Subject: Inspection tool for pipe welds, from inside

Hello,

We are a young company that inspects girth welds for pipelaying crews. We need a towed in-pipe weld scanner: it follows the internal line-up clamp, stops at the fresh weld and records the whole root, as a laser profile and in colour. The first two must be working with a crew in six months, then twelve a year. We can pay €40,000 a unit to build, sensors and one-off costs included.

The pipe has a bore of 343 to 347 mm, with root beads up to 3 mm high. Other pipe sizes will follow, so little should have to change for them. The tool must keep within 3 mm of the pipe's centre and must not mark the wall. The clamp pulls with up to 1,000 N through a bar with a GE 12 ball eye (12 mm bore, 10 mm wide), and stops within 20 mm of the right place.

Our software is written for one laser line profiler: 85 x 92 x 33 mm, with a 50 mm line at 105 mm and a range of 70 to 140 mm. The camera takes C-mount lenses. Leave 0.5 kg for a further sensor.

A weld may take 20 seconds, including a check of the laser's calibration in the pipe. The operator may want a second scan at once, without waiting.

Two people lift the tool into the pipe, so it must weigh under 25 kg, and it must fit a 1.6 m crate bay, ready to work. It meets rain, grinding dust and 0 to 40 °C.

The umbilical gives 24 V and 150 W, Ethernet and two stop channels from our desk. A key on the tool must lock out motion and laser, and a lamp must show when the laser is live.

Regards,
Operations, pipeline inspection

## Design

**What the weld and the pipe ask**

The girth is π × 345 = 1,084 mm and the profiler sees 50 mm. Fixed profilers round the pipe would number 22, so one profiler must turn, with its line lying along the pipe and across the weld. A turn in 10 s is 36 deg/s.

The clamp stops within 20 mm. With the head fixed along the pipe, a weld 20 mm off would leave 5 mm of the line beyond its centre, too little to show both pipe walls. The head therefore needs a feed, and I give it 50 mm.

The clamp tows, so I need no driven wheels. The load cases are 1,000 N on the tow eye, a 3 mm bead in the tightest bore, and the head's weight overhanging the front wheels.

**Staying in the middle**

Rigid wheels would have to pass 343 - 6 = 337 mm. In a 347 bore they would leave at least 5 mm of radial play, and I am allowed 3. So each end gets three sprung legs at 120 degrees, with 1,187 mm between the axles.

Out of the pipe the wheels reach a radius of 175 mm and can move 7.5 mm inward. The tightest bore with a bead needs 175 - 171.5 + 3 = 6.5 mm. Two coil springs a leg give 49 N/mm together and are fitted 1 mm compressed. A leg presses with 3.5 × 49 = 172 N in a 345 bore, and 8.5 × 49 = 417 N at the inner stop.

Three legs at 120 degrees have a stiffness of 1.5 × 49 = 73.5 N/mm in any direction. The front frame carries about 140 N, so it sags 140 / 73.5 = 1.9 mm. Softer springs would ease the tow over a bead but spend the centring allowance.

The wheel stands well ahead of its slide, so the leg could jam. The slider's wings bear at the outer end and the fork's back at the inner one, about 50 mm apart, and the wheel's line lies 44 mm in front of the springs. Each end takes 44 / 50 = 0.88 of the leg's force; at the 0.2 of bare slides, both together would resist with 0.35 of it. The leg would move, but in a 343 bore friction could hold the body a further 2 × 0.35 × 4.5 × 49 / 73.5 = 2.1 mm low, which with the sag breaks the limit. So strips of stainless steel with a PTFE face, 0.5 mm thick in all, are bonded to the slider's wings and the fork's back. Glue wouldn't hold on solid PTFE, but it holds on their bare steel backs; at a friction of 0.08 they resist with 0.14. The wings beneath are 1.35 mm thick. Under the worst leg's 483 N, worked out below, they carry 0.88 × 483 / 2 = 213 N each, 2 mm out; over 8 mm of their length that asks 175 MPa. As a front wheel meets the bead, the push along the pipe, 0.54 of its load, raises this to about 260; the 7075 yields at 500. Slider and fork are hard-anodised 7075, milled. The fork sits on two M6 screws, so another pipe size needs only other forks. The wheels are turned acetal, kind to the pipe wall, on 608 bearings; a rib between the bearings keeps the wheel in place if its seats loosen when warm.

Each frame is milled from 15 mm 6061 plate. The worst leg points straight down and rests on its stop over a bead. It carries 140 N of weight and 343 N from the two legs above, and loads the frame 49 mm ahead of its face, 483 × 49 = 24 N m. Three 19 mm tube rods, 106.5 mm from the axis, join the frames' lobes and hold them against tilting.

**One opening for two motions**

The head must turn and feed, and the body must stay shut. A slide outside would need a bellows beside the rotary seal. I put the whole scan drive on a carriage inside, so that only one round sleeve, 100 mm across, leaves the body. It turns and slides in the same U-cup seal. Its length of 116 mm leaves 6 mm behind the seal at full feed.

The carriage runs on four ball bushes and two 12 mm shafts. A 10 x 2 ball screw and a 0.05 N m gear motor give 2π × 0.05 × 0.9 / 0.002 = 141 N. I expect the seal to ask about 100 N. The drive may double its force briefly, even against the end stops on the shafts; the screw lies 96.5 mm below these and the bushes are 88 mm apart, so each bush takes 280 × 96.5 / 88 / 2 = 154 N from the thrust. The head's weight adds about 70 N to a front bush. They are rated at 410 N.

For the turn I choose a frameless motor and a hollow strain wave reducer of 100 to 1. The motor's 0.5 N m could overload it, so the drive is limited to the reducer's rated 7.8 N m during a scan. I estimate that seal, unbalance, bearings and the extra sensor need up to 6.8; the sensor alone is 0.5 × 9.81 × 0.1725 = 0.85 N m at the wall. The reducer does not carry the head. A stainless spindle does, on two 40 mm angular contact bearings 60 mm apart, driven through an acetal Oldham disc with tight tenons, which takes up the offset without backlash.

A cable loop would have to unwind before a second turn, so I pay for a slip ring. Its four 3.6 mm leads bundle to 8.7 mm and pass through a tube of 10 mm bore in the middle of reducer and motor.

**The head**

Profiler and camera look in opposite directions. The profiler's front face is 69 mm from the axis, so the wall of a 345 bore is 103.5 mm away, inside its range of 70 to 140. The camera, with a C-mount lens, sits on a carbon tube, 100 g where the same tube in aluminium would weigh 173. The laser line's middle and the lens axis are 24.5 mm apart along the pipe, so the feed parks the weld midway, 12 mm off each. The camera's sensor must still be chosen to show the whole root there.

For calibration, a small servo swings a stepped pin into the laser's fan and holds it against a pad, which keeps gear play out of the reading. Arm and pin ask about 0.012 N m of its 0.1. The lamp's hood sweeps a radius of 156 mm, which leaves 15 mm in a 343 bore before sag.

**Skin, boards and cables**

A one-piece tube would give access only from its ends. I use three longerons with rolled 1.5 mm panels, three in front over the carriage and three behind over the electronics. The bushes' arms reach 84 mm from the axis and the skin's inside is at 87.5, which sets the body's 178 mm. Where the panels meet, a ring in three straps lets one panel come off with the frames in place.

A bent tray holds drives, computer, network switch and power board. Two force-guided relays in series cut motors and laser when either stop channel or the key opens. Cables to the carriage hang in a loop that takes up the stroke.

At twelve a year no mould or casting pattern pays, and none could be allowed to hold up the first two units. Structural parts are milled or turned from stock, sheet is laser-cut, and the flared hood is sintered in nylon. Reducer, motors, bearings, encoder, slip ring and connectors are bought.

**Putting it together**

The spindle is built in its housing, then joined to the carriage. The carriage goes onto the shafts while the glue round its bushes is wet, so that the shafts align them. Longerons, front panels, wired tray, rear panels and straps follow, then frames, rods and seals. The rear cover's leads have loops, so it can be laid aside while they are plugged in. Wheel units and head come last. For service, one strap comes off, the silicone under the panel is cut, and the panel lifts.

**Check against the request**

- Bore 343 to 347 mm, 3 mm bead: met, 6.5 of 7.5 mm used on centre. With one leg straight down, sag brings it to 8.4; that leg lands on its stop and lifts the body 0.9 mm.
- Within 3 mm of centre: about 2 mm at the laser by calculation. Friction in the slides can add to it; to be tested. On the PTFE strips, at 0.08, it can hold the body a further 2 × 0.14 × 4.5 × 49 / 73.5 = 0.8 mm low in a 343 bore, if grinding dust doesn't spoil them. With the sag that makes 2.8 of the 3 mm, and at 0.1 nothing would be left, so it must be measured with dust in the slides; if it fails, they need wipers. One leg's springs a tenth too stiff would add 0.1 × 4.5 × 49 / 73.5 = 0.3 mm and break the limit, so the springs must be sorted into matched sets. In a 347 bore with one leg upright, that wheel presses with only about 20 N.
- Unmarked wall: to be tested.
- Tow of 1,000 N: met in strength, 333 N on each of the rear cover's three M5 screws, where even the softest stainless grade bears 0.8 × 14.2 × 210 = 2,390 N. The GE 12 eye fits the 12 mm pin, with 16 - 2 × 3 = 10 mm between the spacers. Crossing a bead should take 320 to 350 N on the PTFE strips, and up to 450 in the tightest bore. If dust brings the slides back to a friction of 0.2, it takes 430 to 530 N, and up to 680 in the tightest bore; to be tested.
- Stopping error of 20 mm either way: met, 2 × 20 = 40 of the 50 mm of feed.
- 20 s a weld: feed out 2.5, arm out and back 2, turn 10, feed back 2.5, together 17 s before acceleration and the pin's reading; to be tested.
- Second scan at once: met, the slip ring leaves nothing to unwind.
- Extra 0.5 kg: torque margin is only 7.8 against 6.8 N m; to be tested. The sensor has no mount yet, and all six sockets on the hub are in use. The slip ring has no ways left either. The request is only for the mass, so mount and wiring can wait until the sensor is chosen: a bracket on the beam and a branch in the arm servo's cable, if RS-485 is fast enough for it and it may lose its 24 V at each stop.
- Under 25 kg: met on an estimate of 20.5 kg.
- 1.6 m: met, 1.41 m drawn in and 1.46 m fed out, from the rear wheels to the lamp's hood, without tow bar and cables.
- Rain, dust, 0 to 40 °C: to be tested, the sliding seal first. Three open windows in the camera's collar still let rain and dust reach the lens; they need a sealed band, which isn't in the model yet.
- 24 V, 150 W: about 120 W expected; to be tested.
- Key, lamp and two stop channels: provided; the stop circuit is to be tested on each unit.
- Other pipe sizes: met by changing six forks, for bores from 2 × (158 + 3 + 3) = 328 mm, where the swung-out arm just clears a bead with the body 3 mm low, to 2 × (69 + 140 - 3) = 412 mm, the end of the profiler's range. Which sizes will follow must still be asked.
- €40,000: not costed; quotes must be summed before release. Stock material, no tooling and catalogue drives serve it; the slip ring works against it.
- First two in six months: not yet shown; no piece waits for a mould, but the delivery times of reducer, motor, slip ring and hub seals must still be asked.

design.py (build123d, millimetres) builds the pieces and their assembly, and ends with product, the parts list, where each made piece names the folder of its shop programs. Part 1 of 4:

FILE: design.py
"""In-pipe girth weld scanner: a towed body on six sprung centring wheels, with a sensor head that feeds and turns."""
from math import acos, atan2, cos, degrees, hypot, radians, sin, sqrt, tan

from build123d import *


# Pieces are drawn as seen from the head end: x to the right, y up, z forward along the tube.
# Stations (_Z) count from the front frame's outer face; on the head, x runs along the beam.


def polar(radius, angle):
    return (radius * cos(radians(angle)), radius * sin(radians(angle)))


def circle_of(radius, count, start=0):
    return [polar(radius, start + 360 * k / count) for k in range(count)]


def four(x, y):
    return [(x, y), (-x, y), (-x, -y), (x, -y)]


# ---- Body
AXIS_H = 100.7  # out of the pipe, it lies on the nuts of its lower axles
SPAN = 1089
LEG_ANGLES = (0, 120, 240)
FRAME_T, FRAME_BORE, FRAME_EDGE = 15, 140, 1
LOBE_TIP, LOBE_HALF, LOBE_R, WAIST_R = 128, 18, 27, 350
WINDOW, WINDOW_R = [(19, 111), (31.5, 113), (44.5, 69.5), (19, 79)], 5
FRAME_SCREW_SINK, FRAME_SPOT = 7, 13.5
ROD_R, ROD_D, ROD_WALL, ROD_SEAT, PLUG_COLLAR, PLUG_L = 106.5, 19, 2, 1.5, 3, 28
ROD_L = SPAN - 2 * (FRAME_T - ROD_SEAT + PLUG_COLLAR)
RING_R, RING_T, RING_BOSS, RING_BORE, RECESS = 90.5, 15, 10, 102, 3
SEAL_D, SEAL_W, SEAL_SQUEEZE = 106, 5, 0.3  # the groove, and how far each lip is pressed in
JOINT_Z, JOINT_T, JOINT_GAP = -508, 12, 4  # the gap between the panels lets each slide out of its end ring
PANEL_R, PANEL_FLAT, PANEL_T, PANEL_KNEE, PANEL_LAND, SEAM, PANEL_PLAY = 89, 85, 1.5, 13.5, 2, 0.2, 0.25
KNEE_ANGLE = degrees(acos((PANEL_FLAT - PANEL_KNEE) / hypot(PANEL_R - PANEL_KNEE, PANEL_LAND)) + atan2(PANEL_LAND, PANEL_R - PANEL_KNEE))
WEB_Z = -(FRAME_T + RING_T - RECESS)
FRONT_PANEL_L = WEB_Z - PANEL_PLAY - JOINT_Z - JOINT_GAP / 2
REAR_PANEL_L = SPAN + WEB_Z - PANEL_PLAY + JOINT_Z - JOINT_GAP / 2
BAR_W, BAR_T, BAR_FOOT, BAR_FLOOR = 30, 10, 3, 2.5  # longerons
BAR_OUT = PANEL_FLAT - PANEL_T
BAR_R, BAR_IN, BAR_Z = BAR_OUT - BAR_T / 2, BAR_OUT - BAR_T, -(FRAME_T + BAR_FOOT)
BAR_L = SPAN + 2 * BAR_Z
RIM_SCREW_X, RIM_SCREW_R, RIM_SCREW_Z = 10, 89.4, -(FRAME_T + RING_T / 2)
FACE_T, FACE_Z, FACE_BORE, NOTCH_D = 6, 1, 101, 9
FACE_SCREWS = circle_of(57.5, 3, 30)
COVER_T, PORT_THREAD, PORTS = 12, 16, circle_of(36, 4, 45)
VENT_AT, VENT_THREAD = (0, 37), 12  # the body breathes through a membrane
CLEVIS_D, CLEVIS_L, CLEVIS_GAP, CLEVIS_PILOT, CLEVIS_PIN, CLEVIS_PIN_Z = 44, 55, 16, 16, 12, 40
PILOT_DEPTH, TOW_SHOULDER, TOW_THREAD, TOW_BALL_W = 5, 25, 16, 10  # a spacer on each side of the ball lets the eye swivel 10 degrees
CLEVIS_SCREWS = circle_of(14, 4)

# ---- Wheel units: y is the distance from the tube's axis. Out of the pipe, the springs hold each fork at its outer stop.
# These forks suit bores of 343 to 347 and cross a root bead of 3; for another pipe, forks of another length go on the same two screws.
PIPE_BORE, ROOT_BEAD, LEG_TRAVEL = 345, 3, 7.5
AXLE_R, AXLE_Z, AXLE_D, AXLE_L, AXLE_THREAD, AXLE_AF, AXLE_HEAD = 150, 49, 8, 45, 13, 13, 5.3
WHEEL_D, WHEEL_W, WHEEL_EDGE, WHEEL_CROWN = 50, 20, 3, 0.5
LEG_W, BLOCK_IN, BLOCK_OUT, HEEL, HEEL_TOP = 35, 79.5, 140, 5, 130
BLOCK_SCREWS = [(0, 91.5), (0, 121.5)]
TEE_W, TEE_LOW, TEE_SHELF, TEE_HIGH, THROAT_W, SLIDE_PLAY = 26, 6, 8.6, 11.6, 18, 0.1  # the shelves under the T's arms seat the springs
SLIDER_IN, SLIDER_OUT, LUG_T, JACK_L, FORK_BACK = 84, 143, 5, 16, 14.5
STRIP, STRIPS = (3.6, 58, 0.5), [(x, 113.5) for x in (-10.95, 10.95, -14.5, 14.5)]  # PTFE-based facings: two on the slider's wings, two on the fork's back
BLOCK_T = FORK_BACK - STRIP[2] - SLIDE_PLAY / 2  # the block's lips run between the strips
SLIDE_RELIEF = 0.3  # the keel runs clear
SLIDER_LOW, SLIDER_SHOULDER, REBATE_Z, KEEL_W, GROOVE_W, SLIDER_GROOVE = TEE_LOW + SLIDE_RELIEF, TEE_HIGH - STRIP[2] - SLIDE_PLAY / 2, 9.7, 11.2, 8.5, 1
SPRING_D, SPRING_WIRE, SPRING_COILS, SPRING_L, SPRING_FREE = 8.5, 1.7, 11, 33, 34  # two a leg, 49 N/mm together: 170 N on the wall
SPRING_SEATS, SPRING_SEAT_Y, SPRING_HOLE = [(-10.2, 5.2), (10.2, 5.2)], SLIDER_OUT - LUG_T - SPRING_L, SPRING_D + 0.3
STOP_PIN_D, STOP_PIN_L, STOP_PIN_Y, STOP_FLOOR = 5, 10, 101.5, 3.3  # it keeps the slider in its block
BLOCK_SCREWS_AT = [(*BLOCK_SCREWS[0], STOP_FLOOR - 0.1), (*BLOCK_SCREWS[1], TEE_LOW - 0.1)]
FORK_IN, FORK_NOSE, FORK_TOE, FORK_GAP, FORK_BASE, FORK_EDGE, FORK_SEAT, TONGUE = 83, 15, 33, 22, 23.5, 2.5, 17.5, 0.9
FORK_SCREWS, FORK_ROOT, FORK_SPOT, KEY_HOLE = [(0, 91.5), (0, 111.5)], 3, 15.5, 12.5
FORK_WINDOW = [(25.5, 140), (44, 140), (30.5, 110), (25.5, 110)]

# ---- Feed
STROKE, SHAFT_D, SHAFT_SEAT, BUSH_D, BUSH_L, STOP_L = 50, 12, 10, 21, 30, 14
SHAFTS = [polar(69, 30), polar(69, 150)]
SCREW_AT, LIMIT_AT, LEAD = (0, -62), (0, 62), 2
PLATE_T, FRONT_PLATE_Z, REAR_PLATE_Z, BULKHEAD_Z, BULKHEAD_T, BULKHEAD_BORE = 12, -110, -176, -223, 16, 84
BUSH_Z = (WEB_Z - STOP_L - STROKE, BULKHEAD_Z + STOP_L + BUSH_L)
SHAFT_L = WEB_Z + SHAFT_SEAT - BULKHEAD_Z + BULKHEAD_T
BULKHEAD_SCREW_X, BEARING_LIP, SCREW_THREAD_L, SHIM_T = 8, 2, 115, 0.2  # the shim is chosen so that the retainer draws the outer rings together
SHAFT_PRESS, BUSH_SEAT, BUSH_LIP_BORE = 0.04, BUSH_D + 0.1, 18  # each bush is bonded against a shoulder, and its glue sets with the carriage on the shafts
SCREW_BEARING_D, SCREW_PASSAGE, NUT_BODY, LEAD_HOLE_D = 22, 18, 18, 9
NUT_SCREWS = [polar(13.5, a) for a in (30, 150, 210, 330)]
STANDOFFS, STANDOFF_L, RETAINER_T, MOTOR_PLATE_T = four(17, 15), 40, 2, 4
FEED_MOTOR_SCREWS, FEED_MOTOR_PILOT, FEED_MOTOR_L = circle_of(11, 4), 16, 88
RETAINER_Z = BULKHEAD_Z - BULKHEAD_T
MOTOR_PLATE_Z = RETAINER_Z - RETAINER_T - STANDOFF_L
FEED_MOTOR_Z, COUPLING_Z, COUPLING_L = MOTOR_PLATE_Z - MOTOR_PLATE_T, -250, 26
LIMIT_REACH, LIMIT_L = 32, 50  # each switch is 1 from its aluminium target at the stop, and is set by its thread

# ---- Scan drive
REDUCER_FLANGE, REDUCER_FLANGE_T, REDUCER_BODY, REDUCER_DEPTH, OUTPUT_D, OUTPUT_H, INPUT_D, INPUT_H = 74, 7, 54, 26, 45, 19, 27, 32.5
REDUCER_SCREWS, OUTPUT_SCREWS, INPUT_SCREWS = circle_of(32, 8), [polar(17, a) for a in (45, 90, 135, 225, 270, 315)], circle_of(10.25, 6)
STATOR_D, STATOR_L, STATOR_Z, ROTOR_BORE = 60, 10, -151, 33
MOTOR_CASE_D, MOTOR_CASE_L, MOTOR_CASE_SCREWS = 78, FRONT_PLATE_Z - PLATE_T - REAR_PLATE_Z, circle_of(34.5, 4, 22.5)
CARRIAGE_DOWELS, DOWEL_SEAT = circle_of(34.5, 2, 67.5), 7  # two centre the motor housing on the front plate, and one clocks the rear plate on its pilot
JOURNAL, BEARING_D, BEARING_W, BEARING_Z = 40, 62, 12, (2, -58)
SPACER_L = BEARING_Z[0] - BEARING_Z[1] - BEARING_W
HOUSING_SCREWS, HOUSING_FLANGE_T, CLAMP_RING_SCREWS, CLAMP_RING_T = circle_of(46, 6, 30), 6, circle_of(34, 4, 45), 4
SPINDLE_Z, SPINDLE_END, SPINDLE_BORE, TANG_W, WIRE_PORT_Z = 44, -79, 25, 8, 29
DOG_Z, DOG_T, DOG_D, HOME_Z, HOME_R, HOUSING_R, HOME_SEAT = FRONT_PLATE_Z + OUTPUT_H, 8, 50, -86, 26, 42, 41.2
SPINDLE_NECK, SPINDLE_RELIEF, TANG_DEPTH, WIRE_PORT_D, HOME_SPOT, DOG_SPOT = 18.5, 18.8, 6, 12, 16, 6.5
OLDHAM_D, OLDHAM_BORE, OLDHAM_TIGHT, DOG_POCKET, DOG_POCKET_R, DOG_POCKET_DEPTH = 35, 23, 0.03, 11, 14.5, 5
NUT_LOCK_DEPTH, NUT_LOCK_HOLE = 6.5, 6  # a key reaches the spindle nut's locking screw through the housing
TUBE_D, TUBE_WALL, TUBE_L, TUBE_BEARING_SEAT = 12, 1, 135, 20.98  # seat: 6801 bearing, N7
TUBE_GROUND = TUBE_D - 0.02  # the bearing floats on it
READER_ANGLE, READER_SCREWS, TAB_R, TAB_ANGLE, LEAD_ANGLE = -22.5, [(37.5, -14), (37.5, 14)], 33, 225, 157.5
TAB_AT, TAB_T, TAB_POST_L, LEAD_HOLE_AT = polar(TAB_R, TAB_ANGLE), 2, 30, polar(24.5, LEAD_ANGLE)
ENCODER_Z = REAR_PLATE_Z - PLATE_T
SLIP_RING_Z, SLIP_RING_L, SLIP_RING_D = ENCODER_Z - TAB_POST_L, 44, 56
SLIP_RING_GLAND_R, SLIP_RING_GLAND_L, ROTOR_LEAD_D = 15, 10, 3.6

# ---- Electronics
TRAY_Z, TRAY_L, TRAY_Y, TRAY_T, TRAY_BEND, TRAY_LIP = -525, 525, -55, 1.5, 2, 12
TRAY_SCREW_Z = (TRAY_Z - 10, TRAY_Z - TRAY_L + 10)
MODULE_Z = {"Scan drive": -580, "Feed drive": -645, "Inclinometer": -700, "Computer": -790, "Network switch": -885}
MODULE_SCREW_X, MODULE_FOOT, CLINCH_HOLE, TRAY_SCREW_HOLE = 39, 2, 4.2, 5
POWER_BOARD, POWER_BOARD_Z, POWER_BOARD_HOLES, BOARD_T, BOARD_POST = (90, 90), -975, four(40, 40), 1.6, 8
POWER_PLUGS = {"inlet": (22, 37), "key": (-24, 37), "lamp": (-3, 37), "scan": (-24, -37), "feed": (-11, -37), "head": (5, -37), "computer": (22, -37), "switch": (37, -20)}
MODULES = {"Scan drive": (66, 56, 26), "Feed drive": (60, 44, 20), "Inclinometer": (40, 36, 16), "Computer": (68, 110, 42), "Network switch": (64, 50, 26)}
MODULE_PLUG, MODULE_PLUG_INSET = 8, 6
CLIP_D, CLIP_T, CLIP_W, CLIP_REACH, LOOM_SAG, LOOM_LOOP = 16, 1.2, 12, 15, -55, (-495, -425)
LOOM_Y, LOOM_PLACES = BAR_IN - CLIP_T - CLIP_D / 2, circle_of(5.5, 8) + [(0, 0)]
SERVICE_LOOP_Y, SERVICE_LOOP_L, PORT_LEAD = (58, 10), 50, 25
TIE_Z, TIE_W, TIE_T = SLIP_RING_Z - 30, 4.8, 1.3
TIED = {"motor": (LEAD_ANGLE, 5), "encoder": (READER_ANGLE, 4), "home": (0, 3), "front limit": (60, 3), "rear limit": (120, 3)}  # angle on the slip ring, cable diameter

# ---- Hub
HEAD_ANGLE = -16.6
HUB_D, HUB_Z, HUB_L, HUB_WALL, HUB_FACE_T = 100, 50, 116, 2.5, 6
NOSE_SCREWS, HUB_SCREWS, HUB_DOWEL = four(*polar(28, 30)), [(0, 28), (0, -28)], (28, 0)
NOSE_L, NOSE_HALF, NOSE_SEAT, BEAM_Z, BEAM_D, BEAM_BORE, BEAM_FROM, BEAM_TO = 66, 26, 12, 90, 40, 33, -75, 85
CAP_FLANGE, CAP_H, CAP_HALF, CAP_SCREWS = 14, 26, 19, four(14, 23)
BEAM_BED, CAP_GAP, CAP_DOWELS, BEAM_KEY_ANGLE = BEAM_D - 0.06, 0.4, [(0, 23), (0, -23)], 45  # the cap slides on its dowels and stays clear of the nose, so that its screws squeeze the beam
SOCKETS, BLOCK_H = [(-17.5, 35), (0, 39.5), (17.5, 35)], 6
SOCKET_THREAD, SMALL_THREAD, SMALL_PITCH = 12, 9, 0.6  # push-pull sockets of size 1 and 0
SOCKET_BACK, SMALL_BACK, ARM_SOCKET_BACK = [(SOCKET_THREAD, 8), (10, 14), (7, 19)], [(SMALL_THREAD, 7), (7.5, 13), (5, 17)], [(SOCKET_THREAD, 5.5), (10, 7), (5, 9)]  # thread, body and solder cups
SOCKET_H, ARM_SOCKET_H, PLUG_H, ARM_PLUG_H, SMALL = 3, 12, 35.5, 30, 0.8  # SMALL: the next plug size down
HUB_WINDOW_R, HUB_WINDOW_W, HUB_WINDOW_SPAN = 39.3, 12.6, 54  # behind each connector block
GUARD_D, GUARD_BORE, GUARD_T, GUARD_POST_L, GUARD_POSTS = 93, 47, 1.5, 14, circle_of(28, 2, 60)
GUARD_Z, RECEPTACLE, RECEPTACLE_Y = SPINDLE_Z - 8 - GUARD_POST_L, (18, 7, 7), 39
WIRE_HOLE, NOSE_SPOT, NOSE_RECESS, CAP_EDGE, BLOCK_EDGE = 8, 8, 3.5, 3, 2
SOCKET_BLOCK_SCREWS = [(-30, 31), (30, 31)]

# ---- Profiler and reference arm
CASE_LEFT, CASE_RIGHT, CASE_LOW, CASE_TOP, CASE_H, CASE_WALL, MOUNT_T = -78.5, 26.5, -83, 15.5, 38, 2, 6
MOUNT_Z = BEAM_Z + CAP_H
CASE_Z = MOUNT_Z + MOUNT_T
MOUNT_SCREWS = [(x, y) for x in (-25, 12) for y in (9, -9)]
PROFILER_LEFT, PROFILER_LOW, PROFILER = -69, -79, (85, 92, 33)
PROFILER_SCREWS = [(-58, -20), (-58, -70), (6, -70)]
CASE_WINDOWS, CASE_WINDOW_H, LASER_H = [(0, 10), (-52.5, 37.5)], 23, 16.5
LUG_Y, LUG_W, LUG_H, LUG_SCREW_H = (9.5, -77), 6, 9, 4.5
CASE_ROOF, CASE_CORNER = 2.5, 4.2
PROFILER_PORTS, BOOT_ANGLE, BOOT_KNEE, BOOT_L = (-24, -54), -31, 17, 36
PIVOT_X, POD_Z, POD_R, POD_H, POD_FLOOR, POD_LID, POD_FOOT_Y = -58.5, 169.5, 20.5, 20.5, 2.5, 2, 7.5
POD_FOOT = POD_Z - CASE_Z - CASE_H
POD_LID_SCREWS, POD_SOCKET = [(-17.6, 0), (17.6, 0)], (-9.5, 11.5)
POD_FOOT_SCREWS, SERVO_SCREWS = [(-9, 10.5), (9, 10.5)], [(-10, 0), (10, 0)]
ARM_L, ARM_W, ARM_T, ARM_Z, ARM_SLOT, ARM_SLOT_Y, ARM_BARS, PIN_D = 93.5, 12, 4.5, 164.5, 6.5, (-24.5, -84.5), (-42.5, -66.5), 8.5
SERVO_PILOT, SERVO_SHAFT, PIN_NECK, PIN_BORE = 10, 6, 7.5, 2
ARM_STOP_X, ARM_STOP_R = -14, 4  # swung out, the arm is held against this pad
ARM_PIVOT_D = SERVO_SHAFT + 0.02

# ---- Camera and lamp: z runs along the lens axis from the tube's axis, x rearward
LENS_Z = 163
CAM_FRONT, CAM_REAR, CAM_LEFT, CAM_RIGHT, CAM_LOW, CAM_TOP = -15.5, 33.5, -39, 69.5, 19, 47.5
DRUM_R, DRUM_LEFT, DRUM_COVER_T, DRUM_COVER_R, DRUM_BORE = 26.5, 48.5, 3.5, 3, 34
DRUM_SCREWS = [polar(19.5, a) for a in (0, 180, 270)]
GROOVES, GROOVE_R, GROOVE_DEPTH = [(43 - 6 * k, 30 - 8 * k) for k in range(4)], 1.5, 0.8
LID_T, HUMP_LEFT, HUMP_TOP, HUMP_SEAT, HUMP_SPOT, HUMP_R, PLATE_RECESS = 3, 20.5, 68, 61, 5.2, 6, 0.4
HUMP_SCREWS = [(x, z) for x in (CAM_FRONT + 4, CAM_REAR - 4) for z in (30.5, 55.5)]
LID_SCREWS = [(x, -33) for x in (CAM_FRONT + 4, CAM_REAR - 4)]
HUMP_SOCKETS = [(-3, 58.5), (17, 58)]
CAM_FLOOR, PROCESSOR_SCREWS, CAM_CLAMP_SCREWS = 3, [(9, -26), (9, 42)], [(22, 27), (22, 40)]
CAM_CLAMP_T, PINCH_Y = 12, -30.5
CAM_SET_ANGLE, CAM_SET_Z = -45, 58  # the set screw that keeps the camera from turning
LENS_SEAT, LENS_L, CAM_PLUG_Z = 75, 28, 55  # the sensor lies 17.526 behind the lens's seat
COLLAR_NECK, COLLAR_R, FLANGE_Z, FLANGE_T, FLANGE_W, FLANGE_SCREWS = 24, 26.5, 102, 4, 68, four(29, 29)
COLLAR_STEP, FLANGE_R, FLANGE_EDGE, GLASS_T = 79, 47, 0.8, 2
COLLAR_WINDOWS, COLLAR_WINDOW, COLLAR_WINDOW_Z = (30, 150, 270), (21, 22), 88
LAMP_Z, LAMP_T, LAMP, LAMP_CORNER, LAMP_BOSS, LAMP_BORE, GLASS_D = 110, 4, (160, 82), 7, 2, 34, 40
HOOD_SCREWS = four(74.5, 35.3) + four(22.5, 36.5) + four(75, 20.5)
LAMP_BOARD, LAMP_BOARD_HOLES, GLAND_AT, LAMP_PLUG_AT = (126, 60), four(58, 20.5) + four(42.5, 25), (66, 27), (57, 0)
HOOD_H, HOOD_FLARE, HOOD_LIP, HOOD_GROOVES = 36.5, 5, 6, (-30, -10, 10, 30)
PANE, PANE_T, PANE_CORNER, HOOD_FOOT = (157, 79), 3, 5.5, 18.5  # the hood's screws hold a clear pane on its foot, over the lamp board

# ---- Screws: pitch, clearance hole, cap head, key
PITCH = {2: 0.4, 2.5: 0.45, 3: 0.5, 4: 0.7, 5: 0.8, 6: 1, 8: 1.25, 10: 1.5}
CLEAR = {2: 2.4, 2.5: 2.9, 3: 3.4, 4: 4.5, 5: 5.5, 6: 6.6, 8: 9}
CAP_HEAD = {2.5: 4.5, 3: 5.5, 4: 7, 5: 8.5, 6: 10}
KEY = {2: 1.5, 2.5: 2, 3: 2.5, 4: 3, 5: 4, 6: 5, 8: 6}
SUNK_HEAD = 2.24  # ISO 10642

PRESS = 0.03  # off the dowel's hole

UP, DOWN = (Align.CENTER, Align.CENTER, Align.MIN), (Align.CENTER, Align.CENTER, Align.MAX)
FLIP = Rot(180, 0, 0)
OUT_X, OUT_Y, IN_X, IN_Y = Rot(0, 90, 0), Rot(-90, 0, 0), Rot(0, -90, 0), Rot(90, 0, 0)  # turn z to +x, +y, -x, -y
SUB = Mode.SUBTRACT


def seats(points, z=0, turn=Rot(0, 0, 0)):
    """Places on a face at height z; holes and screws run toward each place's -z."""
    return [Pos(x, y, z) * turn for x, y in points]


def on_top(points, y):
    return [Pos(x, y, z) * OUT_Y for x, z in points]


def legs(places):
    return [Rot(0, 0, a) * p for a in LEG_ANGLES for p in places]


def hole(places, d, depth):
    with Locations(*places):
        Cylinder(d / 2, depth, align=DOWN, mode=SUB)


def tapped(places, m, depth, pitch=None):
    """A blind thread, with its tap drill three pitches deeper."""
    pitch = pitch or PITCH[m]
    hole(places, m, depth)
    hole(places, m - pitch, depth + 3 * pitch)


def reamed(places, d, depth):
    """A blind seat for a dowel, with its drill a little deeper."""
    hole(places, d, depth)
    hole(places, round(d - 0.2, 1), depth + 1)


def countersink(places, d, above=0.0):
    with Locations(*[p * Pos(0, 0, above) for p in places]):
        Cone(0, d / 2 + above, d / 2 + above, align=DOWN, mode=SUB)


def sunk(places, m, depth, above=0.0):
    hole(places, CLEAR[m], depth)
    countersink(places, SUNK_HEAD * m, above)


def counterbored(places, m, depth, d, sink):
    hole(places, CLEAR[m], depth)
    hole(places, d, sink)


def lathe_section(profile):
    """Half section from corners (r, z), (r, z, chamfer) or (r, z, -radius)."""
    with BuildSketch() as section:
        with BuildLine():
            Polyline(*[p[:2] for p in profile], close=True)
        make_face()
        for r, z, size in (p for p in profile if len(p) == 3):
            corner = section.vertices().sort_by_distance((r, z, 0))[0]
            chamfer(corner, size) if size > 0 else fillet(corner, -size)
    return Plane.XZ * section.sketch


def turned(profile):
    with BuildPart() as piece:
        revolve(lathe_section(profile), Axis.Z)
    return piece.part


def ring_profile(bore, d, length, edge=0.3):
    return [(bore / 2, 0, edge), (d / 2, 0, edge), (d / 2, length, edge), (bore / 2, length, edge)]


def level(z):
    return Plane.XY.offset(z)


def rim(piece, z):
    """The outer edges of the flat face at height z."""
    return piece.faces().filter_by(Plane.XY).filter_by_position(Axis.Z, z - 0.01, z + 0.01).sort_by(SortBy.AREA)[-1].outer_wire().edges()


# ======== Body

def frame_outline():
    """Three lobes, joined by hollow arcs."""
    corner = Vector(LOBE_HALF, LOBE_TIP - LOBE_R)
    out, along = Vector(polar(1, 30)), Vector(polar(1, 120))
    centre = out * (corner.dot(out) + sqrt((WAIST_R + LOBE_R) ** 2 - corner.dot(along) ** 2))
    touch, tip = corner + (centre - corner).normalized() * LOBE_R, Vector(LOBE_HALF, LOBE_TIP)
    twin = lambda p: Vector(-p.X, p.Y)
    with BuildSketch() as outline:
        with BuildLine():
            for a in LEG_ANGLES:
                at = lambda p, more=0: p.rotate(Axis.Z, a + more)
                RadiusArc(at(twin(touch)), at(twin(tip)), LOBE_R)
                Line(at(twin(tip)), at(tip))
                RadiusArc(at(tip), at(touch), LOBE_R)
                RadiusArc(at(touch), at(twin(touch), -120), -WAIST_R)
        make_face()
    return outline.sketch


def make_frame():
    with BuildSketch() as window:
        Polygon(*WINDOW[::-1], align=None)
        fillet(window.vertices(), WINDOW_R)
        mirror(about=Plane.YZ)
    with BuildPart() as frame:
        with BuildSketch():
            add(frame_outline())
            with PolarLocations(0, 3):
                add(window.sketch, mode=SUB)
        extrude(amount=FRAME_T, dir=(0, 0, -1))
        chamfer(frame.edges().group_by(Axis.Z)[0] + frame.edges().group_by(Axis.Z)[-1], FRAME_EDGE)
        hole([Pos()], FRAME_BORE, FRAME_T)
        countersink([Pos(), Pos(0, 0, -FRAME_T) * FLIP], FRAME_BORE + 1)
        counterbored(legs([Pos(0, BAR_R)]), 6, FRAME_T, FRAME_SPOT, FRAME_SCREW_SINK)
        hole(legs(seats(BLOCK_SCREWS)), 5, FRAME_T)
        countersink(legs(seats(BLOCK_SCREWS, -FRAME_T, FLIP)), 7.5)
        sunk(legs([Pos(0, ROD_R, -0.2)]), 8, FRAME_T, 0.2)
        hole(legs(seats([(0, ROD_R)], -FRAME_T, FLIP)), ROD_D + 0.2, ROD_SEAT)
    return frame.part


def three_flats(radius, flat):
    with BuildSketch() as outline:
        Circle(radius)
        RegularPolygon(flat, 3, major_radius=False, rotation=30, mode=Mode.INTERSECT)
    return outline.sketch


def rim_screws(z):
    return legs([Pos(x, RIM_SCREW_R, z) * OUT_Y for x in (-RIM_SCREW_X, RIM_SCREW_X)])


END_RING = [(RING_BORE / 2, -RING_T), (RING_R, -RING_T, 0.4), (RING_R, 0, 1), (FRAME_BORE / 2 - 0.03, 0), (FRAME_BORE / 2 - 0.03, RING_BOSS, 0.8),
            (SEAL_D / 2, RING_BOSS, 0.4), (SEAL_D / 2, RING_BOSS - SEAL_W), (RING_BORE / 2, RING_BOSS - SEAL_W)]


def make_end_ring():
    web = RECESS - RING_T
    with BuildPart() as ring:
        revolve(lathe_section(END_RING), Axis.Z)
        extrude(three_flats(RING_R + 1, RIM_SCREW_R), RING_T, both=True, mode=Mode.INTERSECT)  # seats for the screws' heads
        extrude(Pos(0, 0, -RING_T) * three_flats(PANEL_R + PANEL_PLAY, PANEL_FLAT + PANEL_PLAY), RECESS, mode=SUB)
        with BuildSketch(level(web)):  # pockets for the longerons
            with PolarLocations(BAR_R - 0.5, 3, 90):
                RectangleRounded(BAR_T + 1.1, BAR_W + 6.5, 3.1)
        extrude(amount=-web - BAR_FOOT, mode=SUB)
        with BuildSketch(level(web)):  # lightening
            with PolarLocations(70, 6):
                RectangleRounded(24, 34, 8)
        extrude(amount=-web - BAR_FOOT, mode=SUB)
        hole(legs([Pos(0, BAR_R)]), CLEAR[6], RING_T)
        hole(seats(SHAFTS, web, FLIP), SHAFT_D - SHAFT_PRESS, SHAFT_SEAT)
        countersink(seats(SHAFTS, web, FLIP), SHAFT_D + 1)
        tapped(seats(FACE_SCREWS, RING_BOSS), 5, 12)
        hole(rim_screws(-RING_T / 2), CLEAR[3], 8)
    return ring.part


def make_joint_ring():  # a third of the ring: it is laid on from outside, and straps two panels to the longerons
    with BuildPart() as strap:
        with BuildSketch():
            add(three_flats(RING_R, RIM_SCREW_R))
            add(three_flats(PANEL_R, PANEL_FLAT), mode=SUB)
            with Locations((SEAM / sin(radians(60)) * Vector(polar(1, 150)))):
                Polygon((0, 0), polar(4 * RING_R, 90), polar(4 * RING_R, 210), align=None, mode=Mode.INTERSECT)
        extrude(amount=JOINT_T / 2, both=True)
        hole([rim_screws(0)[k] for k in (0, 3)], CLEAR[3], 8)
    return strap.part


BAR_STATIONS = (RIM_SCREW_Z, JOINT_Z, -SPAN - RIM_SCREW_Z)
BAR_POCKETS = [(-46, -220), (-242, -498), (-545, -780), (-790, -1030)]


def make_longeron():
    outside = lambda x, z: Pos(x, BAR_T / 2, z - BAR_Z) * OUT_Y
    with BuildPart() as bar:
        Box(BAR_W, BAR_T, BAR_L, align=DOWN)
        with BuildSketch(Plane.XZ.offset(BAR_T / 2)):
            for start, end in BAR_POCKETS:
                with Locations((0, (start + end) / 2 - BAR_Z)):
                    RectangleRounded(BAR_W - 7, start - end, 6.5)
        extrude(amount=BAR_FLOOR - BAR_T, mode=SUB)
        tapped([Pos(), Pos(0, 0, -BAR_L) * FLIP], 6, 16)
        hole([outside(x, z) for z in BAR_STATIONS for x in (-RIM_SCREW_X, RIM_SCREW_X)], 3, BAR_T)
        hole([outside(0, z) for z in TRAY_SCREW_Z], 4, BAR_T)
        sunk([outside(x, BULKHEAD_Z - BULKHEAD_T / 2) * Pos(0, 0, -0.2) for x in (-BULKHEAD_SCREW_X, BULKHEAD_SCREW_X)], 4, BAR_T, 0.2)
    return bar.part


PANEL_FLANGE = (PANEL_R - PANEL_KNEE) * sin(radians(KNEE_ANGLE)) - PANEL_LAND * cos(radians(KNEE_ANGLE)) - SEAM


def panel(length):
    """A third of the skin: a rolled crown between two flats that meet their neighbours over the longerons."""
    crown = 60 - KNEE_ANGLE
    with BuildPart() as skin:
        with BuildSketch():
            with BuildLine():
                ends = []
                for inset in (0, PANEL_T):
                    arc = CenterArc((0, 0), PANEL_R - inset, 90, -crown)
                    land = PolarLine(arc @ 1, PANEL_LAND, -crown)
                    knee = JernArc(land @ 1, land % 1, PANEL_KNEE - inset, -KNEE_ANGLE)
                    ends.append(PolarLine(knee @ 1, PANEL_FLANGE, -60) @ 1)
                Line(*ends)
                mirror(about=Plane.YZ)
            make_face()
        extrude(amount=length, dir=(0, 0, -1))
    return skin.part


def make_front_panel():
    return panel(FRONT_PANEL_L)


def make_rear_panel():
    return panel(REAR_PANEL_L)


def make_tie_rod():
    with BuildPart() as rod:
        with BuildSketch():
            Circle(ROD_D / 2)
            Circle(ROD_D / 2 - ROD_WALL, mode=SUB)
        extrude(amount=-ROD_L)
    return rod.part


PLUG_SHANK = ROD_D / 2 - ROD_WALL - 0.1
ROD_PLUG = [(4, -PLUG_L), (PLUG_SHANK, -PLUG_L, 0.8), (PLUG_SHANK, -PLUG_COLLAR), (ROD_D / 2, -PLUG_COLLAR), (ROD_D / 2, 0, 0.4), (4, 0)]


def make_rod_plug():
    return turned(ROD_PLUG)


FACE_RIM = [(FRAME_BORE / 2 - 0.1, -FACE_T), (FRAME_BORE / 2 - 0.1, 0, 1)]
HUB_RING = [(FACE_BORE / 2, -FACE_T), *FACE_RIM, (FACE_BORE / 2, 0, 0.5)]
REAR_COVER = [(0, -COVER_T), (HUB_D / 2, -COVER_T, 1), (HUB_D / 2, -FACE_T), *FACE_RIM, (CLEVIS_PILOT / 2, 0, 0.5), (CLEVIS_PILOT / 2, -PILOT_DEPTH), (0, -PILOT_DEPTH)]


def face_disc(profile):
    """The disc that fills a frame's bore, with three notches for a puller."""
    with BuildPart() as disc:
        revolve(lathe_section(profile), Axis.Z)
        hole(seats(circle_of(FRAME_BORE / 2 + 1, 3, 30)), NOTCH_D, FACE_T)
        sunk(seats(FACE_SCREWS), 5, FACE_T)
    return disc.part


def make_hub_ring():
    return face_disc(HUB_RING)


def make_rear_cover():  # its spigot enters the same seal as the hub does in front
    with BuildPart() as cover:
        add(face_disc(REAR_COVER))
        hole(seats(CLEVIS_SCREWS), CLEAR[5], COVER_T)
        hole(seats(PORTS), PORT_THREAD, COVER_T)
        hole(seats([VENT_AT]), VENT_THREAD, COVER_T)
    return cover.part


CLEVIS = [(0, -4), (CLEVIS_PILOT / 2 - 0.02, -4, 0.5), (CLEVIS_PILOT / 2 - 0.02, 0), (CLEVIS_D / 2, 0, 0.4), (CLEVIS_D / 2, CLEVIS_L, 2), (0, CLEVIS_L)]
CLEVIS_FLAT, CLEVIS_ROOT = TOW_SHOULDER - CLEVIS_GAP / 2, CLEVIS_PIN_Z - 18


def make_clevis():  # takes the GE 12 ball eye of the line-up clamp's tow bar
    side = [Pos(CLEVIS_FLAT, 0, CLEVIS_PIN_Z) * OUT_X]
    with BuildPart() as clevis:
        revolve(lathe_section(CLEVIS), Axis.Z)
        with Locations((0, 0, CLEVIS_ROOT)):
            Box(CLEVIS_GAP, CLEVIS_D, CLEVIS_L, align=UP, mode=SUB)
            with Locations((CLEVIS_FLAT + 5, 0)):
                Box(10, CLEVIS_D, CLEVIS_L, align=UP, mode=SUB)
        hole(side, CLEVIS_PIN + 0.05, CLEVIS_FLAT)
        hole(side, 10, CLEVIS_D)
        tapped(seats(CLEVIS_SCREWS, 0, FLIP), 5, 12)
    return clevis.part


# ======== Wheel units

def make_wheel_block():
    with BuildPart() as block:
        with BuildSketch(level(-HEEL)) as plan:
            with Locations((0, (BLOCK_IN + BLOCK_OUT) / 2)):
                Rectangle(LEG_W, BLOCK_OUT - BLOCK_IN)
            chamfer(plan.vertices().group_by(Axis.Y)[0], 2.5)
            chamfer(plan.vertices().group_by(Axis.Y)[-1], 1.5)
        extrude(amount=HEEL + BLOCK_T)
        with Locations((0, 0, 0)):  # the heel hooks over the lobe's tip
            Box(2 * LEG_W, 2 * LOBE_TIP + 0.1, HEEL, align=DOWN, mode=SUB)
        with Locations((0, BLOCK_OUT, TEE_LOW)):
            Box(THROAT_W, 2 * BLOCK_OUT, BLOCK_T, align=UP, mode=SUB)
        with Locations((0, BLOCK_OUT, TEE_SHELF)):
            Box(TEE_W, 2 * BLOCK_OUT, TEE_HIGH - TEE_SHELF, align=UP, mode=SUB)
        with Locations((0, HEEL_TOP + 10, -HEEL)):  # room for the slider's lug
            Box(TEE_W, 20, HEEL + TEE_SHELF, align=UP, mode=SUB)
        hole(on_top(SPRING_SEATS, BLOCK_OUT), SPRING_HOLE, BLOCK_OUT - SPRING_SEAT_Y)
        with BuildSketch(level(STOP_FLOOR)):  # the stop pin's way, over the inner screw's head
            with Locations(BLOCK_SCREWS[0]):
                Circle(KEY_HOLE / 2)
            SlotCenterPoint(BLOCK_SCREWS[0], (0, STOP_PIN_Y - 0.2), STOP_PIN_D + 0.4)
            with Locations((0, BLOCK_SCREWS[0][1] - 10)):
                Rectangle(KEY_HOLE, 20)
        extrude(amount=TEE_LOW - STOP_FLOOR, mode=SUB)
        sunk([Pos(p) for p in BLOCK_SCREWS_AT], 5, TEE_LOW, 0.1)
    return block.part


def make_slider():
    wide, length, lug = TEE_W - 0.3, SLIDER_OUT - SLIDER_IN, SLIDER_OUT - LUG_T
    with BuildPart() as slider:
        with Locations((0, SLIDER_IN + length / 2, SLIDER_LOW)):
            Box(wide, length, SLIDER_SHOULDER - SLIDER_LOW, align=UP)
            Box(THROAT_W - SLIDE_PLAY, length, FORK_BACK - SLIDER_LOW, align=UP)
        with Locations((0, lug + LUG_T / 2, -HEEL)):
            Box(wide, LUG_T, HEEL + SLIDER_LOW, align=UP)
        with BuildSketch(level(SLIDER_LOW)):  # rebates for the springs, eased where they meet the lug
            with Locations((KEEL_W / 2, lug - 5)):
                Rectangle(wide, length, align=(Align.MIN, Align.MAX))
            with Locations((KEEL_W / 2 - 2.1, lug)):
                RectangleRounded(wide, 8, 2.1, align=(Align.MIN, Align.MAX))
            mirror(about=Plane.YZ)
        extrude(amount=REBATE_Z - SLIDER_LOW, mode=SUB)
        with Locations((0, SLIDER_IN + length / 2, FORK_BACK)):
            Box(GROOVE_W, length, SLIDER_GROOVE, align=DOWN, mode=SUB)
        hole(seats(FORK_SCREWS, FORK_BACK), 6, FORK_BACK)
        hole([Pos(0, STOP_PIN_Y, FORK_BACK)], STOP_PIN_D + 0.02, FORK_BACK)
        hole([Pos(0, SLIDER_OUT, 0) * OUT_Y], 5, LUG_T)
    return slider.part


def make_slide_strip():
    with BuildPart() as strip:
        Box(*STRIP, align=UP)
    return strip.part


def make_leg_spring():
    with BuildPart() as spring:
        with BuildSketch():
            Circle(SPRING_D / 2)
            Circle(SPRING_D / 2 - SPRING_WIRE, mode=SUB)
        extrude(amount=SPRING_L)
    return spring.part


def fork_outline():
    """The cheek, in z and y: from the slider's face round the axle."""
    with BuildSketch() as outline:
        with BuildLine():
            nose = CenterArc((AXLE_Z, AXLE_R), FORK_NOSE, -60, 200, mode=Mode.PRIVATE)
            touch = lambda p, side: Vector(AXLE_Z, AXLE_R) + Vector(polar(FORK_NOSE, degrees(atan2(p[1] - AXLE_R, p[0] - AXLE_Z) + side * acos(FORK_NOSE / hypot(p[0] - AXLE_Z, p[1] - AXLE_R)))))
            toe, shoulder = (FORK_TOE, FORK_IN), (FORK_BACK, SLIDER_OUT + 2)
            Polyline(touch(shoulder, -1), shoulder, (FORK_BACK, FORK_IN), toe, touch(toe, 1))
            ThreePointArc(touch(toe, 1), nose @ 0.5, touch(shoulder, -1))
        make_face()
        fillet(outline.vertices().sort_by_distance((*toe, 0))[0], 5)
    return outline.sketch


def make_fork():
    side = Plane((LEG_W / 2, 0, 0), x_dir=(0, 0, 1), z_dir=(-1, 0, 0))
    with BuildPart() as fork:
        extrude(side * fork_outline(), LEG_W, dir=(-1, 0, 0))
        cheeks = fork.edges().group_by(Axis.X)
        chamfer([e for e in cheeks[0] + cheeks[-1] if e.center().Z > FORK_BACK + 1], FORK_EDGE)
        with BuildSketch(side) as window:
            Polygon(*FORK_WINDOW[::-1], align=None)
            fillet(window.vertices(), 2.1)
        extrude(amount=LEG_W, mode=SUB)
        with BuildSketch(Plane.XZ):
            with Locations((0, FORK_BASE + 30)):
                RectangleRounded(FORK_GAP, 60, FORK_ROOT)
        extrude(amount=-2 * AXLE_R, mode=SUB)
        with Locations((0, (FORK_IN + BLOCK_OUT) / 2, FORK_BACK)):  # a tongue squares it on the slider
            Box(GROOVE_W - 0.05, BLOCK_OUT - FORK_IN, TONGUE, align=DOWN)
        counterbored(seats(FORK_SCREWS, FORK_BASE), 6, FORK_BACK, FORK_SPOT, FORK_BASE - FORK_SEAT)
        hole([Pos(LEG_W / 2, AXLE_R, AXLE_Z) * OUT_X], AXLE_D + 0.02, LEG_W)
    return fork.part


WHEEL_HUB, WHEEL_SEAT = WHEEL_W / 2 - 7, 10.95  # 608 bearings, 0.1 tight in the acetal; the rib between them holds the wheel when it is warm
WHEEL = [(9.5, -WHEEL_HUB), (WHEEL_SEAT, -WHEEL_HUB), (WHEEL_SEAT, -WHEEL_W / 2, 0.4), (WHEEL_D / 2 - WHEEL_CROWN, -WHEEL_W / 2, -WHEEL_EDGE), (WHEEL_D / 2, 0, -100),
         (WHEEL_D / 2 - WHEEL_CROWN, WHEEL_W / 2, -WHEEL_EDGE), (WHEEL_SEAT, WHEEL_W / 2, 0.4), (WHEEL_SEAT, WHEEL_HUB), (9.5, WHEEL_HUB)]
WHEEL_SPACER = ring_profile(AXLE_D + 0.2, 12, 2 * WHEEL_HUB)
AXLE_SHANK = AXLE_D - 0.03
AXLE = [(0, -AXLE_L), (AXLE_D / 2, -AXLE_L, 0.9), (AXLE_D / 2, AXLE_THREAD - AXLE_L), (AXLE_SHANK / 2, AXLE_THREAD - AXLE_L + 1), (AXLE_SHANK / 2, 0),
        (8, 0), (8, AXLE_HEAD - 1), (6.3, AXLE_HEAD), (0, AXLE_HEAD)]


def make_wheel():
    return turned(WHEEL)


def make_wheel_spacer():
    return turned(WHEEL_SPACER)


def make_axle():
    with BuildPart() as axle:
        revolve(lathe_section(AXLE), Axis.Z)
        with BuildSketch():
            RegularPolygon(AXLE_AF / 2, 6, major_radius=False)
        extrude(amount=AXLE_L + 1, both=True, mode=Mode.INTERSECT)
    return axle.part


# ======== Feed

def star(hub_r, arms):
    """A hub with round-ended arms, given as (centre, radius)."""
    with BuildSketch() as outline:
        Circle(hub_r)
        for (x, y), r in arms:
            SlotCenterPoint((x / 2, y / 2), (x, y), 2 * r)
        fillet([v for v in outline.vertices() if abs(hypot(v.X, v.Y) - hub_r) < 0.01 and abs(v.Y) > 0.01], 7)
    return outline.sketch


def off(centre, points):
    return [(centre[0] + x, centre[1] + y) for x, y in points]


def spun(points, angle):
    return [tuple(Vector(p).rotate(Axis.Z, angle))[:2] for p in points]


def make_front_plate():
    with BuildPart() as plate:
        extrude(star(51, [(p, 15) for p in SHAFTS] + [(LIMIT_AT, 8)]), -PLATE_T)
        for places, d, depth in ((seats(SHAFTS), BUSH_SEAT, FRONT_PLATE_Z - BUSH_Z[0] + BUSH_L), ([Pos()], REDUCER_BODY + 0.02, PLATE_T)):
            hole(places, d, depth)
            countersink(places, d + 1)
        hole(seats(SHAFTS), BUSH_LIP_BORE, PLATE_T)
        hole(seats(CARRIAGE_DOWELS), 4.02, PLATE_T)
        hole(seats(REDUCER_SCREWS), 3, PLATE_T)
        hole(seats(HOUSING_SCREWS), 4, PLATE_T)
        hole(seats([LIMIT_AT]), 8, PLATE_T)
        counterbored(seats(MOTOR_CASE_SCREWS), 4, PLATE_T, 8, 5)
    return plate.part


def make_rear_plate():
    with BuildPart() as plate:
        extrude(star(46, [(p, 15) for p in SHAFTS] + [(LIMIT_AT, 8), (SCREW_AT, 19)]), -PLATE_T)
        Cylinder(STATOR_D / 2 - 0.03, 2, align=UP)
        chamfer(rim(plate, 2), 0.5)
        hole([Pos(0, 0, 2)], TUBE_BEARING_SEAT, 5)
        countersink([Pos(0, 0, 2)], 22)
        hole([Pos()], SCREW_PASSAGE, PLATE_T)
        hole(seats(SHAFTS), BUSH_LIP_BORE, PLATE_T)
        hole(seats(SHAFTS, -PLATE_T, FLIP), BUSH_SEAT, BUSH_Z[1] - ENCODER_Z)
        countersink(seats(SHAFTS, -PLATE_T, FLIP), BUSH_SEAT + 1)
        hole(seats(CARRIAGE_DOWELS[:1]), 4.02, PLATE_T)
        hole(seats([SCREW_AT]), NUT_BODY + 0.1, PLATE_T)
        hole(seats(off(SCREW_AT, NUT_SCREWS)), 4, PLATE_T)
        hole(seats([LIMIT_AT]), 8, PLATE_T)
        hole(seats(MOTOR_CASE_SCREWS), CLEAR[4], PLATE_T)
        hole(seats([LEAD_HOLE_AT], 2), LEAD_HOLE_D, PLATE_T + 2)
        hole(seats(spun(READER_SCREWS, READER_ANGLE)), 3, PLATE_T)
        hole(seats([TAB_AT]), 4, PLATE_T)
    return plate.part


def bulkhead_screws(r, z):
    return legs([Pos(x, r, z) * OUT_Y for x in (-BULKHEAD_SCREW_X, BULKHEAD_SCREW_X)])


def make_bulkhead():
    with BuildPart() as plate:
        with BuildSketch():
            add(star(54, [(p, 11) for p in SHAFTS] + [(p, 13) for p in circle_of(BAR_IN, 3, 90)] + [((0, -72), 22.5)]))
            RegularPolygon(BAR_IN, 3, major_radius=False, rotation=30, mode=Mode.INTERSECT)
            Circle(PANEL_R - 4, mode=Mode.INTERSECT)
            Circle(BULKHEAD_BORE / 2, mode=SUB)
        extrude(amount=BULKHEAD_T, dir=(0, 0, -1))
        hole(seats(SHAFTS), SHAFT_D + 0.03, BULKHEAD_T)
        countersink(seats(SHAFTS), SHAFT_D + 1)
        hole(seats([SCREW_AT]), SCREW_PASSAGE, BULKHEAD_T)
        hole(seats([SCREW_AT], -BULKHEAD_T, FLIP), SCREW_BEARING_D, BULKHEAD_T - BEARING_LIP + SHIM_T)  # two 708 bearings, face to face
        countersink(seats([SCREW_AT], -BULKHEAD_T, FLIP), SCREW_BEARING_D + 1)
        tapped(seats(off(SCREW_AT, STANDOFFS), -BULKHEAD_T, FLIP), 4, 9)
        tapped(bulkhead_screws(BAR_IN, -BULKHEAD_T / 2), 4, 12)
    return plate.part


def standoff_plate(thickness, bore):
    with BuildPart() as plate:
        with BuildSketch():
            RectangleRounded(44, 40, 5)
        extrude(amount=-thickness)
        hole([Pos()], bore, thickness)
        hole(seats(STANDOFFS), CLEAR[4], thickness)
    return plate.part


def make_bearing_retainer():
    return standoff_plate(RETAINER_T, SCREW_PASSAGE)

def make_motor_plate():
    with BuildPart() as plate:
        add(standoff_plate(MOTOR_PLATE_T, FEED_MOTOR_PILOT + 0.3))
        hole(seats(FEED_MOTOR_SCREWS), CLEAR[3], MOTOR_PLATE_T)
    return plate.part


STOP_SLEEVE = ring_profile(SHAFT_D - 0.08, 19, STOP_L, 0.5)


def make_stop_sleeve():
    return turned(STOP_SLEEVE)


# ======== Scan drive

def from_spindle(z):
    return z - SPINDLE_Z


THREAD_FROM, THREAD_TO = from_spindle(BEARING_Z[1]) - 1, from_spindle(BEARING_Z[1]) - 13
SPINDLE = [(SPINDLE_BORE / 2, from_spindle(SPINDLE_END), 0.5), (SPINDLE_NECK, from_spindle(SPINDLE_END), 0.5), (SPINDLE_NECK, THREAD_TO), (JOURNAL / 2, THREAD_TO, 1), (JOURNAL / 2, THREAD_FROM),
           (SPINDLE_RELIEF, THREAD_FROM), (SPINDLE_RELIEF, THREAD_FROM + 3), (JOURNAL / 2, THREAD_FROM + 3), (JOURNAL / 2, from_spindle(BEARING_Z[0] + BEARING_W)), (23, from_spindle(BEARING_Z[0] + BEARING_W)),
           (23, -8), (32, -8, 0.5), (32, 0, 0.5), (JOURNAL / 2 - 0.01, 0), (JOURNAL / 2 - 0.01, 9, 0.8), (SPINDLE_BORE / 2, 9, 0.5)]


def make_spindle():  # head flange: 40 pilot, six M4 on a 56 circle, 4 dowel
    with BuildPart() as spindle:
        revolve(lathe_section(SPINDLE), Axis.Z)
        hole(seats(NOSE_SCREWS + HUB_SCREWS), 4, 8)
        hole(seats([HUB_DOWEL]), 4 - PRESS, 8)
        hole(seats(GUARD_POSTS), 3, 8)
        hole([Pos(0, 23, from_spindle(WIRE_PORT_Z)) * OUT_Y], WIRE_PORT_D, 46)
        with Locations((0, 0, from_spindle(SPINDLE_END))):
            Box(TANG_W, JOURNAL, 2 * TANG_DEPTH, mode=SUB)
    return spindle.part


def from_plate(z):
    return z - FRONT_PLATE_Z


BEARING_BACK, BEARING_FRONT = from_plate(BEARING_Z[1]), from_plate(BEARING_Z[0] + BEARING_W)
BEARING_STEP = BEARING_BACK + 0.2  # the outer rings stand proud, so that the clamp ring bears on them
SPINDLE_HOUSING = [(REDUCER_FLANGE / 2 + 0.015, 0, 0.5), (51, 0, 0.5), (51, HOUSING_FLANGE_T, 0.5), (HOUSING_R, HOUSING_FLANGE_T), (HOUSING_R, BEARING_BACK + 12), (35, BEARING_BACK + 19),
                   (35, BEARING_FRONT + 3, 1), (28, BEARING_FRONT + 3), (28, BEARING_FRONT), (BEARING_D / 2, BEARING_FRONT), (BEARING_D / 2, BEARING_STEP, 0.5), (REDUCER_FLANGE / 2 + 0.015, BEARING_STEP)]
OUTER_SPACER, INNER_SPACER = ring_profile(56, BEARING_D - 0.1, SPACER_L), ring_profile(JOURNAL + 0.1, 46, SPACER_L)  # ground together, to keep the bearings' own preload
CLAMP_RING = [(30, 0, 0.3), (REDUCER_FLANGE / 2 - 0.25, 0, 0.3), (REDUCER_FLANGE / 2 - 0.25, CLAMP_RING_T, 0.3), (28, CLAMP_RING_T, 0.2), (28, CLAMP_RING_T - 0.5), (30, CLAMP_RING_T - 2)]


def make_spindle_housing():
    with BuildPart() as housing:
        revolve(lathe_section(SPINDLE_HOUSING), Axis.Z)
        hole(seats(HOUSING_SCREWS, HOUSING_FLANGE_T), CLEAR[4], HOUSING_FLANGE_T)
        tapped(seats(CLAMP_RING_SCREWS, BEARING_STEP, FLIP), 3, 7.5)
        for d, depth in ((8, 8), (HOME_SPOT, HOUSING_R - HOME_SEAT)):
            hole([Pos(HOUSING_R, 0, from_plate(HOME_Z)) * OUT_X], d, depth)
        hole([Pos(HOUSING_R, 0, BEARING_BACK - NUT_LOCK_DEPTH) * OUT_X], NUT_LOCK_HOLE, 8)
    return housing.part


def make_outer_spacer():
    return turned(OUTER_SPACER)


def make_inner_spacer():
    return turned(INNER_SPACER)


def make_clamp_ring():
    with BuildPart() as ring:
        revolve(lathe_section(CLAMP_RING), Axis.Z)
        hole(seats(CLAMP_RING_SCREWS, CLAMP_RING_T), CLEAR[3], CLAMP_RING_T)
    return ring.part


DOG_FLAT_Z = 3
DOG = [(TUBE_D / 2 + 0.025, 1.5), (10.5, 1.5), (10.5, 0), (OUTPUT_D / 2 + 0.015, 0), (OUTPUT_D / 2 + 0.015, -0.8), (DOG_D / 2, -0.8), (DOG_D / 2, DOG_T, 0.5),
       (TUBE_D / 2 + 0.025, DOG_T, 0.3)]


def make_drive_dog():
    with BuildPart() as dog:
        revolve(lathe_section(DOG), Axis.Z)
        with BuildSketch(level(DOG_T)):
            with PolarLocations(DOG_POCKET_R, 2):
                RectangleRounded(DOG_POCKET, TANG_W, 2.1)
        extrude(amount=-DOG_POCKET_DEPTH, mode=SUB)
        with Locations((DOG_D / 2, 0, DOG_FLAT_Z)):  # the flat that the home switch reads
            Box(8, DOG_D, DOG_T, align=UP, mode=SUB)
        counterbored(seats(OUTPUT_SCREWS, DOG_T), 3, DOG_T, DOG_SPOT, 4)
    return dog.part


OLDHAM_FACES = (0.1, SPINDLE_END - DOG_Z - DOG_T - 0.1)
OLDHAM = [(r, z + 0.4 - DOG_POCKET_DEPTH) for r, z, _ in ring_profile(OLDHAM_BORE, OLDHAM_D, DOG_POCKET_DEPTH + sum(OLDHAM_FACES) + TANG_DEPTH - 0.8)]


def make_oldham_disc():  # its crossed tenons are tight in the dog and the spindle: it takes up their offset without backlash
    with BuildPart() as disc:
        revolve(lathe_section(OLDHAM), Axis.Z)
        for z, start, align in zip(OLDHAM_FACES, (90, 0), (DOWN, UP)):
            with Locations((0, 0, z)):
                with PolarLocations((OLDHAM_D + TANG_W + OLDHAM_TIGHT) / 2, 2, start):
                    Box(OLDHAM_D, OLDHAM_D, TANG_DEPTH, align=align, mode=SUB)
    return disc.part


def make_cable_tube():
    with BuildPart() as tube:
        with BuildSketch():
            Circle(TUBE_GROUND / 2)
            Circle(TUBE_D / 2 - TUBE_WALL, mode=SUB)
        extrude(amount=-TUBE_L)
    return tube.part


STATOR_SEAT = STATOR_Z - REAR_PLATE_Z
MOTOR_HOUSING = [(STATOR_D / 2 + 0.025, 0, 0.5), (MOTOR_CASE_D / 2, 0, 0.5), (MOTOR_CASE_D / 2, MOTOR_CASE_L, 0.5), (REDUCER_BODY / 2 + 0.2, MOTOR_CASE_L, 0.5),
                 (REDUCER_BODY / 2 + 0.2, MOTOR_CASE_L - 14), (28.5, MOTOR_CASE_L - 14), (28.5, STATOR_SEAT), (STATOR_D / 2 + 0.025, STATOR_SEAT)]


def make_motor_housing():
    with BuildPart() as housing:
        revolve(lathe_section(MOTOR_HOUSING), Axis.Z)
        tapped(seats(MOTOR_CASE_SCREWS, MOTOR_CASE_L) + seats(MOTOR_CASE_SCREWS, 0, FLIP), 4, 11)
        reamed(seats(CARRIAGE_DOWELS, MOTOR_CASE_L) + seats(CARRIAGE_DOWELS[:1], 0, FLIP), 4 - PRESS, DOWEL_SEAT + 1)
    return housing.part


INPUT_Z = FRONT_PLATE_Z - INPUT_H
ROTOR_SEAT = STATOR_Z - INPUT_Z
ROTOR_CARRIER = [(7.25, 0), (7.25, -4), (13.7, -4), (13.7, ROTOR_SEAT - 12, 0.5), (ROTOR_BORE / 2 - 0.015, ROTOR_SEAT - 12, 0.5), (ROTOR_BORE / 2 - 0.015, ROTOR_SEAT),
                 (18.5, ROTOR_SEAT), (18.5, 4.5, 0.5), (INPUT_D / 2 + 0.01, 4.5, 0.5), (INPUT_D / 2 + 0.01, 0)]


def make_rotor_carrier():
    with BuildPart() as carrier:
        revolve(lathe_section(ROTOR_CARRIER), Axis.Z)
        hole(seats(INPUT_SCREWS), CLEAR[3], 4)
    return carrier.part


# ======== Electronics

TRAY_HALF = (BAR_IN + TRAY_Y / 2) / cos(radians(30))
TRAY_FLANGE = (-BAR_IN / 2 - TRAY_Y) / sin(radians(60)) + TRAY_LIP
MODULE_SCREWS = [(x, z) for z in MODULE_Z.values() for x in (-MODULE_SCREW_X, MODULE_SCREW_X)]
BOARD_POSTS = off((0, POWER_BOARD_Z), POWER_BOARD_HOLES)
TRAY_SCREWS = [Rot(0, 0, a) * Pos(0, BAR_IN - TRAY_T, z) * IN_Y for a in LEG_ANGLES[1:] for z in TRAY_SCREW_Z]


def make_tray():
    with BuildPart() as tray:
        with BuildSketch():
            with BuildLine():
                ends = []
                for inset in (0, TRAY_T):
                    setback = (TRAY_BEND + TRAY_T) * tan(radians(30))
                    floor = Line((0, TRAY_Y + inset), (TRAY_HALF - setback, TRAY_Y + inset))
                    bend = JernArc(floor @ 1, (1, 0), TRAY_BEND + TRAY_T - inset, 60)
                    ends.append(PolarLine(bend @ 1, TRAY_FLANGE - setback, 60) @ 1)
                Line(*ends)
                mirror(about=Plane.YZ)
            make_face()
        extrude(amount=TRAY_L, dir=(0, 0, -1))
        hole([Pos(x, TRAY_Y, z - TRAY_Z) * IN_Y for x, z in MODULE_SCREWS + BOARD_POSTS], CLINCH_HOLE, TRAY_T)
        hole([Pos(0, 0, -TRAY_Z) * p for p in TRAY_SCREWS], TRAY_SCREW_HOLE, TRAY_T)
    return tray.part


def make_power_board():
    with BuildPart() as board:
        Box(*POWER_BOARD, BOARD_T, align=UP)
        hole(seats(POWER_BOARD_HOLES, BOARD_T), 3.2, BOARD_T)
    return board.part


def make_lamp_board():
    with BuildPart() as board:
        Box(*LAMP_BOARD, BOARD_T, align=UP)
        hole([Pos(0, 0, BOARD_T)], LAMP_BORE + 2, BOARD_T)
        hole(seats(LAMP_BOARD_HOLES, BOARD_T), 2.7, BOARD_T)
    return board.part


# ======== Hub

HUB_SLEEVE = [(HUB_D / 2 - HUB_WALL, -HUB_L, 0.4), (HUB_D / 2, -HUB_L, 1), (HUB_D / 2, 0, 0.4), (JOURNAL / 2 + 0.01, 0), (JOURNAL / 2 + 0.01, -HUB_FACE_T, 0.5), (HUB_D / 2 - HUB_WALL, -HUB_FACE_T)]


def both_sides(points):
    return points + spun(points, 180)


def make_hub_sleeve():
    with BuildPart() as sleeve:
        revolve(lathe_section(HUB_SLEEVE), Axis.Z)
        hole(seats(NOSE_SCREWS), CLEAR[4], HUB_FACE_T)
        sunk(seats(HUB_SCREWS, -0.2), 4, HUB_FACE_T, 0.2)
        hole(seats([HUB_DOWEL]), 4.05, HUB_FACE_T)
        with BuildSketch():
            for middle in (90, 270):
                SlotArc(Edge.make_circle(HUB_WINDOW_R, start_angle=middle - HUB_WINDOW_SPAN / 2, end_angle=middle + HUB_WINDOW_SPAN / 2), HUB_WINDOW_W)
        extrude(amount=HUB_FACE_T, dir=(0, 0, -1), mode=SUB)
        hole(seats(both_sides(SOCKET_BLOCK_SCREWS)), 3, HUB_FACE_T)
    return sleeve.part
